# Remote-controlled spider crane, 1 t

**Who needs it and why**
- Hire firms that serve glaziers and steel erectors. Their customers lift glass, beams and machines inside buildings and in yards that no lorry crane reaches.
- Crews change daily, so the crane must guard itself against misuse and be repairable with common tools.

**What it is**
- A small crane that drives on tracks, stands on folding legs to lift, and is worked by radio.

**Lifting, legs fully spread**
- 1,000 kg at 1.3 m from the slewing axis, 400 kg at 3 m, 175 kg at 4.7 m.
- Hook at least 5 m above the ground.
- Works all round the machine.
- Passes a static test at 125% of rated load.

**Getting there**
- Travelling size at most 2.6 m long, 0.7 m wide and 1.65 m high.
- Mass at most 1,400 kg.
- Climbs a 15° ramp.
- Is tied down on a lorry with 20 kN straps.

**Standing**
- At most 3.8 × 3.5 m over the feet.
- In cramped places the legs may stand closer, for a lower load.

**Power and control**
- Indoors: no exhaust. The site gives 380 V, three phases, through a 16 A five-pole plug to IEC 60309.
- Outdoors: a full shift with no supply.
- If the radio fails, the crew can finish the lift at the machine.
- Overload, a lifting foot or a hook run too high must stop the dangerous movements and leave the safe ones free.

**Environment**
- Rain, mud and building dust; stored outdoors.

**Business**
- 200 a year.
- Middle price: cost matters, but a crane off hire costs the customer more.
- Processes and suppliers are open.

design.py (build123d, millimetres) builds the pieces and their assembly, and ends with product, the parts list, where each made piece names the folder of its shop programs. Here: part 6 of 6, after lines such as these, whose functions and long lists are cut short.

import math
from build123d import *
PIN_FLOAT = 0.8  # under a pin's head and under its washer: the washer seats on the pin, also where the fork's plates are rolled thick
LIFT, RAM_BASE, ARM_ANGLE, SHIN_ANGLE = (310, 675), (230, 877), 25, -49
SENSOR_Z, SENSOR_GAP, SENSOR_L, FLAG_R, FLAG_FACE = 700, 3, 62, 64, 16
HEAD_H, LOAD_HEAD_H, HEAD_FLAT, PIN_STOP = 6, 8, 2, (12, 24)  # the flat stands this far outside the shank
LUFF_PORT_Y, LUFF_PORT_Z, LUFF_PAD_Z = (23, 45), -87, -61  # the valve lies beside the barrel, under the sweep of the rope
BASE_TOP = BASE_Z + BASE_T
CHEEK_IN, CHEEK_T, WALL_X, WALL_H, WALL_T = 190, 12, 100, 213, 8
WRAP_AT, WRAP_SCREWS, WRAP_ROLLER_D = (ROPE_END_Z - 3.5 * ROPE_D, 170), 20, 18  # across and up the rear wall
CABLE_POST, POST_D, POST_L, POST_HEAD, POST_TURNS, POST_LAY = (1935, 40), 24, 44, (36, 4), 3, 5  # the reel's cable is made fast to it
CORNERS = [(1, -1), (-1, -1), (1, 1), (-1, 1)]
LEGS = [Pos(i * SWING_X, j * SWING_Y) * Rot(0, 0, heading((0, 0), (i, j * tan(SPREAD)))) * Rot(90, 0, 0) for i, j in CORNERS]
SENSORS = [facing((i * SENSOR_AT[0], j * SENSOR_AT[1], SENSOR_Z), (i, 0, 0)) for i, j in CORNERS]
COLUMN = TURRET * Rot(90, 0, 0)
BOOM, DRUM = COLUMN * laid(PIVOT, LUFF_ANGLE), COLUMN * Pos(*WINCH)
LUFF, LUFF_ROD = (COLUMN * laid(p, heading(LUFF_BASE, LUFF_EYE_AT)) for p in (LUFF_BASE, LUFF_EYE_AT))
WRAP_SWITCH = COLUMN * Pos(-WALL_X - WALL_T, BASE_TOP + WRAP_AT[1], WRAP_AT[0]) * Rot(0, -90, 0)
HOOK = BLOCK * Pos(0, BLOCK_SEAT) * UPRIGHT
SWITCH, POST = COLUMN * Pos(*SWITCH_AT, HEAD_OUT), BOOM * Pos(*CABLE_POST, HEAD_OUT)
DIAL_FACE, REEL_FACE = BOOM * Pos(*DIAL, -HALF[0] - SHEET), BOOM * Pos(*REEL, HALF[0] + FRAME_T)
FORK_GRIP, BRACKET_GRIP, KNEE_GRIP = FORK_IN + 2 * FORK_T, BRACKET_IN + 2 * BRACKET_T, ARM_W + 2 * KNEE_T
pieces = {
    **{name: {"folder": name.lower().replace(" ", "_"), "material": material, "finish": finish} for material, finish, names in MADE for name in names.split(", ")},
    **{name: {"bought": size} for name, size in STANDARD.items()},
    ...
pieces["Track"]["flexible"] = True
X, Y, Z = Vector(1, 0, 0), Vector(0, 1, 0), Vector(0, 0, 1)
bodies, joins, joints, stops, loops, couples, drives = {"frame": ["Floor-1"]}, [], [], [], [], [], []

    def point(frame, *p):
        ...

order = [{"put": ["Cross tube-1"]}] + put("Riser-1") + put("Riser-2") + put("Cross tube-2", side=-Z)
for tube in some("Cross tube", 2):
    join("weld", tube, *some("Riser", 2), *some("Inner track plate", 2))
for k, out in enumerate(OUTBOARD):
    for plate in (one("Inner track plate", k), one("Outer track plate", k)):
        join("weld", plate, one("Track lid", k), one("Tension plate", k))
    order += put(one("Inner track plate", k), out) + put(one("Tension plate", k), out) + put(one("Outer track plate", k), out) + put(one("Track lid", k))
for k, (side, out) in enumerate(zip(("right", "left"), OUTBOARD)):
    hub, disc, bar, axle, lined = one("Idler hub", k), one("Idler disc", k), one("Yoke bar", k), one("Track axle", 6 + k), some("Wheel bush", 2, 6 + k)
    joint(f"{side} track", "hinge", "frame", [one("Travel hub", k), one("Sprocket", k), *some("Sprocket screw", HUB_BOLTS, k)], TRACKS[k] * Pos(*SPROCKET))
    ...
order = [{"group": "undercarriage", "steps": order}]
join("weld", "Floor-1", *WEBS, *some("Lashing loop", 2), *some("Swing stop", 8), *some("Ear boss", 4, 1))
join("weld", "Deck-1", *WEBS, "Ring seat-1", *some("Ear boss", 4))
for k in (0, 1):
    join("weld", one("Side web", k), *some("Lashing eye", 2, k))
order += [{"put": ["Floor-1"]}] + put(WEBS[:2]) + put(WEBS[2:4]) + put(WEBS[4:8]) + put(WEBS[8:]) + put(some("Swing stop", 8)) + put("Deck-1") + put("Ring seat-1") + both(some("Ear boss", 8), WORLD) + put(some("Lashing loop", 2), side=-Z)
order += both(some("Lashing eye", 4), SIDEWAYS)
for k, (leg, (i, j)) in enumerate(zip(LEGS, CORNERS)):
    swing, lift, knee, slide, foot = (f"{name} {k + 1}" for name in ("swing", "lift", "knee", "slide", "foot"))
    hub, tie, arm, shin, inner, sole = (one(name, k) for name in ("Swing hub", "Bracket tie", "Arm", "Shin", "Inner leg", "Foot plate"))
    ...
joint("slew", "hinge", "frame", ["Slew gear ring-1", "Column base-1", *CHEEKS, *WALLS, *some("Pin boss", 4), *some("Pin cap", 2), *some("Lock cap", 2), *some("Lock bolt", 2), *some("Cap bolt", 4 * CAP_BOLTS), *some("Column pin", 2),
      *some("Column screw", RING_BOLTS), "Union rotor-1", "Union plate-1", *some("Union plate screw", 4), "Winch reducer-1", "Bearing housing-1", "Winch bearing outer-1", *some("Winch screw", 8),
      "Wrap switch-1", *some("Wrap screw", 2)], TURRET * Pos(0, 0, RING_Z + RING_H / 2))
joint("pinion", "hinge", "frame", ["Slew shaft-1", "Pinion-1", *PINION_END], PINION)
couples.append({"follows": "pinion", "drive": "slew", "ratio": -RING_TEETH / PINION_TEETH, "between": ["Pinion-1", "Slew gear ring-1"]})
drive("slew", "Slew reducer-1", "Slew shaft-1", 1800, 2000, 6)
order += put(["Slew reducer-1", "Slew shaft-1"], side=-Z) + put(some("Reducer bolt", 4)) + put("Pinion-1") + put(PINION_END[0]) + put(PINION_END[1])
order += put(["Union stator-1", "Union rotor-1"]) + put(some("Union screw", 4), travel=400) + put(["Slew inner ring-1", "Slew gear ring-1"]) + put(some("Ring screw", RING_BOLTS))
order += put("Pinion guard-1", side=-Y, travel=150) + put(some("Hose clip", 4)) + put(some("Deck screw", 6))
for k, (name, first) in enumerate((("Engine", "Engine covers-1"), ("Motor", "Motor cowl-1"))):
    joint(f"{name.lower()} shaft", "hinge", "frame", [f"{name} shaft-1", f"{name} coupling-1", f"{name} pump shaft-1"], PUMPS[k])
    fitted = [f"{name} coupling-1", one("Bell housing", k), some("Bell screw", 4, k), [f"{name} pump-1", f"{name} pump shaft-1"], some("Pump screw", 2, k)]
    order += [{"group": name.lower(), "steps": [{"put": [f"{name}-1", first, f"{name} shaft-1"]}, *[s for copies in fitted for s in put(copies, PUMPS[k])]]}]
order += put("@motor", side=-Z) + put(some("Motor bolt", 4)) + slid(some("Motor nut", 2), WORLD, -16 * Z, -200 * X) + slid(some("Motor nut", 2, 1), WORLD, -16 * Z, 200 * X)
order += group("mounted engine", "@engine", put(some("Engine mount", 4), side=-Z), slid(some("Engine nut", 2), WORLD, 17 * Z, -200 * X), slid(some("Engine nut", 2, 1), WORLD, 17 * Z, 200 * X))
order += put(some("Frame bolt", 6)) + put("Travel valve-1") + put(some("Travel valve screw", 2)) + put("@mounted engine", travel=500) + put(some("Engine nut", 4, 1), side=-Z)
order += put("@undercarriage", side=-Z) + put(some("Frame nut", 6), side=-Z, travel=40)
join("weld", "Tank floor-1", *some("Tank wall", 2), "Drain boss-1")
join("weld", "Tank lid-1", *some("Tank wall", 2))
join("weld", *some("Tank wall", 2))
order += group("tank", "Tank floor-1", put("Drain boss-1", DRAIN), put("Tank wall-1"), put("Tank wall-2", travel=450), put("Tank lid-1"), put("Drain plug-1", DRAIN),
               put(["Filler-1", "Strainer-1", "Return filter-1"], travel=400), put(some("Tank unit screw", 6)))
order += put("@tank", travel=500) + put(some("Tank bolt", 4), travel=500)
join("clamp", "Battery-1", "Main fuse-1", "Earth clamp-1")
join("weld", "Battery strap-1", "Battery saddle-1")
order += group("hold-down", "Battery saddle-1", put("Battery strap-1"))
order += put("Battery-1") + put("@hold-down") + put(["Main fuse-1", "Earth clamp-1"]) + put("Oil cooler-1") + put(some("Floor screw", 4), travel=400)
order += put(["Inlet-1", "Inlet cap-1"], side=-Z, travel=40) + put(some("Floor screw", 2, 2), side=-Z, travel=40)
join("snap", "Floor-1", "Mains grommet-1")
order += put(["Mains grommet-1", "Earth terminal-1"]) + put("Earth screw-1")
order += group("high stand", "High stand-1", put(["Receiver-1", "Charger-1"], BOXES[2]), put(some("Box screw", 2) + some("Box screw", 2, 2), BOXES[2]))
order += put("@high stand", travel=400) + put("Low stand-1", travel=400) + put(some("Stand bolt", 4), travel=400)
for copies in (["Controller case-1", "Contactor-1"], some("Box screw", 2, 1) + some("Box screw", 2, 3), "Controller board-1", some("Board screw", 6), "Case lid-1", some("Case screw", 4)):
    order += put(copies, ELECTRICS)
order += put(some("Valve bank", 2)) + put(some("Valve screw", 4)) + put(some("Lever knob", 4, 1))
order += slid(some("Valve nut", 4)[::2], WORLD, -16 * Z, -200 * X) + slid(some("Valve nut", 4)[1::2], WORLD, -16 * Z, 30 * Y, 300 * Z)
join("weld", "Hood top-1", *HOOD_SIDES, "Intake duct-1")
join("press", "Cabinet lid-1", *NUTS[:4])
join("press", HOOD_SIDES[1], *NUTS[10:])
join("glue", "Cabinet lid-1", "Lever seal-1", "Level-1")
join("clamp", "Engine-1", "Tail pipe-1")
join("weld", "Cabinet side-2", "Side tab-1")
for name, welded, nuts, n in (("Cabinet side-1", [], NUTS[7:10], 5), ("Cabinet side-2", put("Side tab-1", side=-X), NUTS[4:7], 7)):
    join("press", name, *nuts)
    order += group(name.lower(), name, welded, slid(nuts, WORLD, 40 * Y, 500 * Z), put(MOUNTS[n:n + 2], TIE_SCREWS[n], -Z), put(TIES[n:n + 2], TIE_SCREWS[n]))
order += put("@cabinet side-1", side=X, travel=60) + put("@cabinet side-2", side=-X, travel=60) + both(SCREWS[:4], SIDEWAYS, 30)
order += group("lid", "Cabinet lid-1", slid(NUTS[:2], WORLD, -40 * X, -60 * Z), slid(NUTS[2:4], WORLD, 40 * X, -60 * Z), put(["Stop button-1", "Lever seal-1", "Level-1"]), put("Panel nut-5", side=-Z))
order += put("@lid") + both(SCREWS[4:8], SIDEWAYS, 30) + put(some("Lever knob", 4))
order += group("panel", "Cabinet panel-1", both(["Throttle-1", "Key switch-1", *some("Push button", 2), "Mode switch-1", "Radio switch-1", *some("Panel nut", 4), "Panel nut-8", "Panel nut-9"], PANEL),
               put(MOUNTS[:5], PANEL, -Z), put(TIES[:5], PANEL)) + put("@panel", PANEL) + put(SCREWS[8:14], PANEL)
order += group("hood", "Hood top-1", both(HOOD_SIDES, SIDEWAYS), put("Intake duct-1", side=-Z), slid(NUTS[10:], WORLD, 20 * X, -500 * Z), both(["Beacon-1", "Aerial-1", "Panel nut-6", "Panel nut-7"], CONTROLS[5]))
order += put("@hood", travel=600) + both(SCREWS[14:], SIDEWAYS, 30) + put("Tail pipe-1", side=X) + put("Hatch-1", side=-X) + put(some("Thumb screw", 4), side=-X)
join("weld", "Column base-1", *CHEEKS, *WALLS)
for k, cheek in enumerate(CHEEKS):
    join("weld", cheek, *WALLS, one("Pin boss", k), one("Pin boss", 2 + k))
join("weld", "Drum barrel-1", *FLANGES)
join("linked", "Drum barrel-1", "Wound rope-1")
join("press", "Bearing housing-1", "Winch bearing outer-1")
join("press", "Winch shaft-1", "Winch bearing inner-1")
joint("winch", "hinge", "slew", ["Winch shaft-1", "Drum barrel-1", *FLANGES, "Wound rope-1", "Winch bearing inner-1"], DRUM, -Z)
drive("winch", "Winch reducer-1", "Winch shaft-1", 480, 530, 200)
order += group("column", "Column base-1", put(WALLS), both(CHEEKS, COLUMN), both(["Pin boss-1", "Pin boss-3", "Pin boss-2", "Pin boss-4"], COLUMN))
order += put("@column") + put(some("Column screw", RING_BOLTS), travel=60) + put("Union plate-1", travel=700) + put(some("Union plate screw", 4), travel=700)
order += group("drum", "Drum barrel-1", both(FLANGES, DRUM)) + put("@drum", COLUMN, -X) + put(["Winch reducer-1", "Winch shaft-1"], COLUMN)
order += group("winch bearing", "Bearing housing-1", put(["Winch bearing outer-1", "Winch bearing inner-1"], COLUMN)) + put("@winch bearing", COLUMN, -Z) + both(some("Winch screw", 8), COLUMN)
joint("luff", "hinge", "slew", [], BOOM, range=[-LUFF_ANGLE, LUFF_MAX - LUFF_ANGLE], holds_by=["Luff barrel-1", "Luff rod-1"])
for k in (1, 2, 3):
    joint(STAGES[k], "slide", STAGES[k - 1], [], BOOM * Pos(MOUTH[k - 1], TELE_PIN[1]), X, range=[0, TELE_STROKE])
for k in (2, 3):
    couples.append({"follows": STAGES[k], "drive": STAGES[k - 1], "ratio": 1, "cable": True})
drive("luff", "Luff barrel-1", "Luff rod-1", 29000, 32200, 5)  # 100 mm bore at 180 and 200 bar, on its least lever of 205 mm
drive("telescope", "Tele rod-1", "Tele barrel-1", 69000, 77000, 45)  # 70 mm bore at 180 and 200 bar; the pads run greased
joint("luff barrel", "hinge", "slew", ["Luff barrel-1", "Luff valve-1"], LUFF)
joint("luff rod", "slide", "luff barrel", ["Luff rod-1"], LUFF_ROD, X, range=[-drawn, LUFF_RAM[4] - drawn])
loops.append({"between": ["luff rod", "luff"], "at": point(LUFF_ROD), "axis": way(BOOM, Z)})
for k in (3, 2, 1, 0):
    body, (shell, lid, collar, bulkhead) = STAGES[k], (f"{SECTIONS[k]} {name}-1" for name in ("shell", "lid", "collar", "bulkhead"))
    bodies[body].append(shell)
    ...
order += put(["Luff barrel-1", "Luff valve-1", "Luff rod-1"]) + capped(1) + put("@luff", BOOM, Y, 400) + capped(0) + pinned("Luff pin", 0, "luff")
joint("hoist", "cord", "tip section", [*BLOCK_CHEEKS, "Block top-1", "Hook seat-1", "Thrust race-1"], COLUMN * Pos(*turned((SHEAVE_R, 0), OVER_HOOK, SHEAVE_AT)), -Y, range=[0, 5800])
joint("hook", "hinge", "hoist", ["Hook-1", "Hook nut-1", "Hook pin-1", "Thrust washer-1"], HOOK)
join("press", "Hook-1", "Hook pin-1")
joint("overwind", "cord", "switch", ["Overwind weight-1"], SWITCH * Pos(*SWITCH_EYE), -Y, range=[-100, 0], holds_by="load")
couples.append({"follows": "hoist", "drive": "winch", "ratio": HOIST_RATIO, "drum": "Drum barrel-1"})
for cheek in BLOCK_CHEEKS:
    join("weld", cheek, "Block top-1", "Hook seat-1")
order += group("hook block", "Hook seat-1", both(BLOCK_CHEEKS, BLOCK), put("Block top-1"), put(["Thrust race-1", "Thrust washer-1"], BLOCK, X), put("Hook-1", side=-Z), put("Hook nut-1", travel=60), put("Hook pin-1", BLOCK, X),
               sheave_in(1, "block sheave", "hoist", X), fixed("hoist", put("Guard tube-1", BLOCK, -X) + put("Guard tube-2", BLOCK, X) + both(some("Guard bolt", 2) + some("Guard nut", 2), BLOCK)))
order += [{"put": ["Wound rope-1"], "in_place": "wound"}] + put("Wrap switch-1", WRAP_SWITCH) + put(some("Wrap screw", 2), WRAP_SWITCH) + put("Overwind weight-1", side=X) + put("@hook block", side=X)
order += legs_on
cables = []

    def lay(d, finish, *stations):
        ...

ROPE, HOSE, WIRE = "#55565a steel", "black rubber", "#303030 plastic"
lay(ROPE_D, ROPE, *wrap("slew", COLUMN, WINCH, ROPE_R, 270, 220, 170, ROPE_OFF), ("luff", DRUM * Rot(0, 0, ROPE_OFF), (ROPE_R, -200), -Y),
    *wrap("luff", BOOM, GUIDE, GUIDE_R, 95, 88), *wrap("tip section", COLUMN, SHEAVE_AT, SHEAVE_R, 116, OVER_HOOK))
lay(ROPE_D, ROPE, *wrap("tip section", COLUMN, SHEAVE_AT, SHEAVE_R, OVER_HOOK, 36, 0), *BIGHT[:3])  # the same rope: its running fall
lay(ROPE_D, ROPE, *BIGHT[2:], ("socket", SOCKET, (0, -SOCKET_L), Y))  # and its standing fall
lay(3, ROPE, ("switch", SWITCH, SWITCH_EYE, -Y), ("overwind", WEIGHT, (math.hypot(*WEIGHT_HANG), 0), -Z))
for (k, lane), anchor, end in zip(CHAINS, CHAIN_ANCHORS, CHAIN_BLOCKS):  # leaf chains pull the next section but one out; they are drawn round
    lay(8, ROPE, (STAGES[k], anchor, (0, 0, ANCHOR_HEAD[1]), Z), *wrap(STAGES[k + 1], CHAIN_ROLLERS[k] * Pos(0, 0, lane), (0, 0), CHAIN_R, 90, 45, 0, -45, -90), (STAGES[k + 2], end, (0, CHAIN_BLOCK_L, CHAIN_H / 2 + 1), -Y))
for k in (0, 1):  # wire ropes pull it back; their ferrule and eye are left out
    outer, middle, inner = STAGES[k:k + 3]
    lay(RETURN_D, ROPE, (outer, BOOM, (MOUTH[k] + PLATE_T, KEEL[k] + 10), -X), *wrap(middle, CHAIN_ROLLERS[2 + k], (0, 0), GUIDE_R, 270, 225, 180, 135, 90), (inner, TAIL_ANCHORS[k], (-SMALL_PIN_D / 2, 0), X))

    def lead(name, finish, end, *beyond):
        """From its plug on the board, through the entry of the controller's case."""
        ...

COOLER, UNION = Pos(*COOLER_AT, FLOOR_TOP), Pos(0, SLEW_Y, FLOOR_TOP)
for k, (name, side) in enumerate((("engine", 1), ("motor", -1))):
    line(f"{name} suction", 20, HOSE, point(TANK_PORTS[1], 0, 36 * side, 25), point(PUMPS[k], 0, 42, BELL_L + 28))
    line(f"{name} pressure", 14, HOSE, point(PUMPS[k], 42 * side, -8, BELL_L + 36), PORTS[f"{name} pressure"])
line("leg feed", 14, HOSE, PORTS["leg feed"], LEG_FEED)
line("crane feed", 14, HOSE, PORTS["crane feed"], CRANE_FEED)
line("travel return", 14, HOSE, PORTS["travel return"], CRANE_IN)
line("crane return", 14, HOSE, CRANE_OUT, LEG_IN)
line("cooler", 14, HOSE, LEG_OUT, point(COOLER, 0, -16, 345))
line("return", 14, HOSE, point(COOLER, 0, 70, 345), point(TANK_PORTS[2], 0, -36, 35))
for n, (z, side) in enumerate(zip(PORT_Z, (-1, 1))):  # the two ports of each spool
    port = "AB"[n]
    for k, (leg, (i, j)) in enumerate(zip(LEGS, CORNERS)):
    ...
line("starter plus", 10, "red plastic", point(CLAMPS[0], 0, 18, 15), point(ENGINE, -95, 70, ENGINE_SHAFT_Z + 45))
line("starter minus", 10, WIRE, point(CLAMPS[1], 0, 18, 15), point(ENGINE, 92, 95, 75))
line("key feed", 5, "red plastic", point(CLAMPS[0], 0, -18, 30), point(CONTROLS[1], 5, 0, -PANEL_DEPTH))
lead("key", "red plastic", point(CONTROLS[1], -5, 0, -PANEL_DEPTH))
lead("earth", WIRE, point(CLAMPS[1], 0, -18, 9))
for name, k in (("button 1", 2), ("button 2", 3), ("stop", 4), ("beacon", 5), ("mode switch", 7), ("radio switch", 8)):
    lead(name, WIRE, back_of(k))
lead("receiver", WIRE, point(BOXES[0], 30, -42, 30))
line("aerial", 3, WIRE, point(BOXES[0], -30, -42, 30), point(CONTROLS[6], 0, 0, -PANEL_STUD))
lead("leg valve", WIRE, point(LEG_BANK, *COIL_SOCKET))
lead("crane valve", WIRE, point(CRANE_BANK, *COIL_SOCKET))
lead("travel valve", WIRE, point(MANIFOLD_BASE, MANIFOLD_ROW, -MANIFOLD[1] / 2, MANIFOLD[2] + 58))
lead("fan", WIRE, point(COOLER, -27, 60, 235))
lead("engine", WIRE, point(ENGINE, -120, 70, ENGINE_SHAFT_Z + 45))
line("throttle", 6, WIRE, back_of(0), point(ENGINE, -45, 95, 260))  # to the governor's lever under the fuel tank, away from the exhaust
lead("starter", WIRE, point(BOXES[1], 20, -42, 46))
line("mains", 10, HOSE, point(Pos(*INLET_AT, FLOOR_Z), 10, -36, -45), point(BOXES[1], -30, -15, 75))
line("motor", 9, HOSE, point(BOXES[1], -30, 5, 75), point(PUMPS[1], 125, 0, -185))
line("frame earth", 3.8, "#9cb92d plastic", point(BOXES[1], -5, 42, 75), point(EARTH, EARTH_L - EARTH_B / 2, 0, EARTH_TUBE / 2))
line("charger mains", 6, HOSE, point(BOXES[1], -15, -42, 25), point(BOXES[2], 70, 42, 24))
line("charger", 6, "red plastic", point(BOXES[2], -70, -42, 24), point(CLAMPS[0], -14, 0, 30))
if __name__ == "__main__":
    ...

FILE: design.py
    for k, (leg, (i, j)) in enumerate(zip(LEGS, CORNERS)):
        swing, aside, head = f"swing {k + 1}", -30 * i * j, -((BRACKET_GRIP + LOAD_HEAD_H) / 2 + PIN_FLOAT) * i * j  # clear of the index pin's way out
        lead(f"spread {k + 1}", WIRE, point(SENSORS[k], 0, 0, -SENSOR_L))
        lead(f"load {k + 1}", WIRE, (150 * i, -510, 790) if j < 0 else (200 * i, 400, 785), (swing, leg, (20, 800, aside), (1, 0.2)), (swing, leg, (90, 815, aside), X),
             (swing, leg, (RAM_BASE[0] - 50, RAM_BASE[1], head), X), (swing, leg, (RAM_BASE[0] - 19, RAM_BASE[1], head), X))
    lead("slip ring", WIRE, point(UNION, 0, 30))
    GAUGE_END = LUFF * Pos(600, LUFF_PORT_Y[1], LUFF_PORT_Z)
    for side, beyond in ((-1, [("luff barrel", GAUGE_END, (-150, -20, -30), X), ("luff barrel", GAUGE_END, (5, 0, -36), X), ("luff barrel", GAUGE_END, (22, 0, -18), Z), ("luff barrel", GAUGE_END, (0, 0), -X)]),
                         (1, [("luff", BOOM, (250, 90, 110), (1, 0.5)), ("luff", REEL_FACE, (-90, 0, 35), X)])):
        lay(4, WIRE, ("slew", COLUMN, (28, BASE_TOP + 80, 10 * side), X), ("slew", COLUMN, (112, BASE_TOP + 80, 35 * side), (1, 0, 0.6 * side)), ("slew", COLUMN, (160, BASE_TOP + 100, 100 * side), (0, 0.4, side)),
            ("slew", COLUMN, (150, 1190, 118 * side), Y), *beyond)
    lay(4, WIRE, ("slew", COLUMN, (-28, BASE_TOP + 80, 10), -X), ("slew", COLUMN, (-WALL_X, BASE_TOP + 80, WRAP_AT[0]), -X), ("slew", WRAP_SWITCH, (0, -65, 15), Y), ("slew", WRAP_SWITCH, (0, -35, 15), Y))
    TURNS = [("tip section", POST * Rot(0, 0, -90 * n), (0, (POST_D + POST_LAY) / 2, POST_L - POST_LAY * (n + 2) / 4), X) for n in range(4 * POST_TURNS + 2)]
    lay(4, WIRE, ("luff", REEL_FACE, (0, -92, 20), X), *TURNS, ("switch", SWITCH, (0, -46, 38), -Y))  # taut as far as the post, slack from there

    product = {
        "name": "Spider crane, 1 t",
        "yearly": 200,
        "pieces": pieces, "bodies": bodies, "joins": joins, "joints": joints, "stops": stops, "loops": loops, "couples": couples, "drives": drives, "order": order,
        # Rails
        #   380 V, three phases, 6.5 A: Inlet, "mains" (5 x 1.5 mm2), Contactor with circuit breaker, "motor" (4 x 1.5 mm2); the earth goes on to the motor's stud, and by "frame earth" to the Earth screw.
        #     Inlet, starter and cables are double-insulated, so the covers need no earth leads of their own.
        #   230 V, 0.8 A: from the Contactor's fused outlet by "charger mains" to the Charger, which feeds the Battery 10 A by "charger" (2 x 1.5 mm2) while the engine stands.
        #   12 V starter, 90 A: Battery, isolator, "starter plus" and "starter minus" (16 mm2); the engine charges at 18 A through them.
        #   12 V control, 10 A: Main fuse (15 A), "key feed", Key switch, "key", Controller board, and back by "earth" (all 2.5 mm2, in a Mega-Fit plug of 23 A a contact).
        #   12 V coils, 9.5 A with two spools at work: from the control rail through the board's two master relays in series; without it the spools centre, the pumps unload, the brakes close, the contactor drops and the engine stops.
        #   5 V, 40 mA: the board's regulator, for its processor and watchdog.
        # Stop chain
        #   The master relays' coils are fed through both contacts of the Stop button, in series ("stop"), and the Receiver's stop contact ("receiver"), which also opens when the link is lost.
        #   At "hand" the Radio switch ("radio switch") bridges that contact and takes the Receiver's supply away.
        #   The processor reads chain and coil rail back. After a stop, or a reset by its watchdog, all outputs stay off until the key is turned to start or "button 1" is pressed.
        # Outputs, each a low-side MOSFET with a freewheel diode on the Controller board
        #   "travel valve": four coils of 1.3 A for the tracks, and two for the change-over.  "crane valve": eight for slew, winch, telescope and luff.  "leg valve": eight for the legs.
        #   Each of the two banks has one more, with a driver of its own, for its unloading valve. So its levers have oil only while two outputs and the master relays are on.
        #   "starter": the contactor's coil.  "engine": start and run relays.  "fan": the cooler, 3.3 A.  "beacon": lamp and buzzer.
        #   Each motor and cylinder has the hoses A and B of its spool; the spring brakes of tracks, slew and winch are lifted by the pressure in them.
        # Inputs
        #   "load 1" to "load 4": Load pins.  "spread 1" to "spread 4": Leg sensors.  "mode switch".  "receiver": the radio's serial line, with "aerial".  "button 1": mains motor.  "button 2": horn.
        #   "slip ring": luff pressure, boom length and angle from the Cable reel, the Overwind switch on the reel's cable, and the Wrap switch.
        #   "crane valve": its spool switches, in two chains: one opens on hoist, extend, luff down or slew, the other on lower.
        # Interlocks
        #   Crane: only once all four Load pins show weight on their feet. Legs and tracks: only with the boom in, under 30 degrees and the hook empty.
        #   Overload, overwind, or two neighbouring feet that together carry under 0.8 kN unload the crane valve while the first chain is open; lowering, retracting and luffing up stay free.
        #   The last of these holds in every swing, knee and slide hole. With three turns left on the drum it unloads while the second chain is open.
        "cables": cables,
        # Load chart, legs fully spread, under 80% of tipping over the column's end: 1000 kg to 1.5 m (800 on the full boom), 700 at 2 m, 450 at 3 m, 300 at 4 m, 200 at 5.2 m.
        # The controller works it out from luff pressure, boom length and angle. Unless all four Leg sensors see their flags it allows a third of it.
        # At 5.2 m the crane tips under 265 to 465 kg, by the slew angle; that is 30 kN m at most, within the luff's peak. It never has 1000 kg out there.
        "tools": [{"on": "Hook-1", "at": point(HOOK, 0, 0, -157), "payload_kg": 1000}],
        "carries": [{"on": ["Hook-1"], "newtons": 9810}],
        "spec": {"grams": 1200000, "volts": 12},
        "show": [
            {"move": {"right track": 360, "left track": 360}, "seconds": 0.6},
            {"move": {"lift 1": 35, "swing 1": 0, "knee 1": 0}, "seconds": 0.6},
            {"move": {"lift 1": 0, "swing 1": 0, "knee 1": 0}, "seconds": 0.6},
            {"move": {"luff": 40, "pointer": -40, "socket": -40, "switch": -40}, "seconds": 0.9},
            {"move": {"telescope": 800}, "seconds": 0.9},
            {"move": {"slew": 80}, "seconds": 0.9},
            {"move": {"winch": 4000}, "seconds": 0.7},
            {"move": {"winch": 0}, "seconds": 0.7},
            {"move": {"slew": 0, "telescope": 0, "luff": 0, "pointer": 0, "socket": 0, "switch": 0}, "seconds": 1.1},
        ],
    }
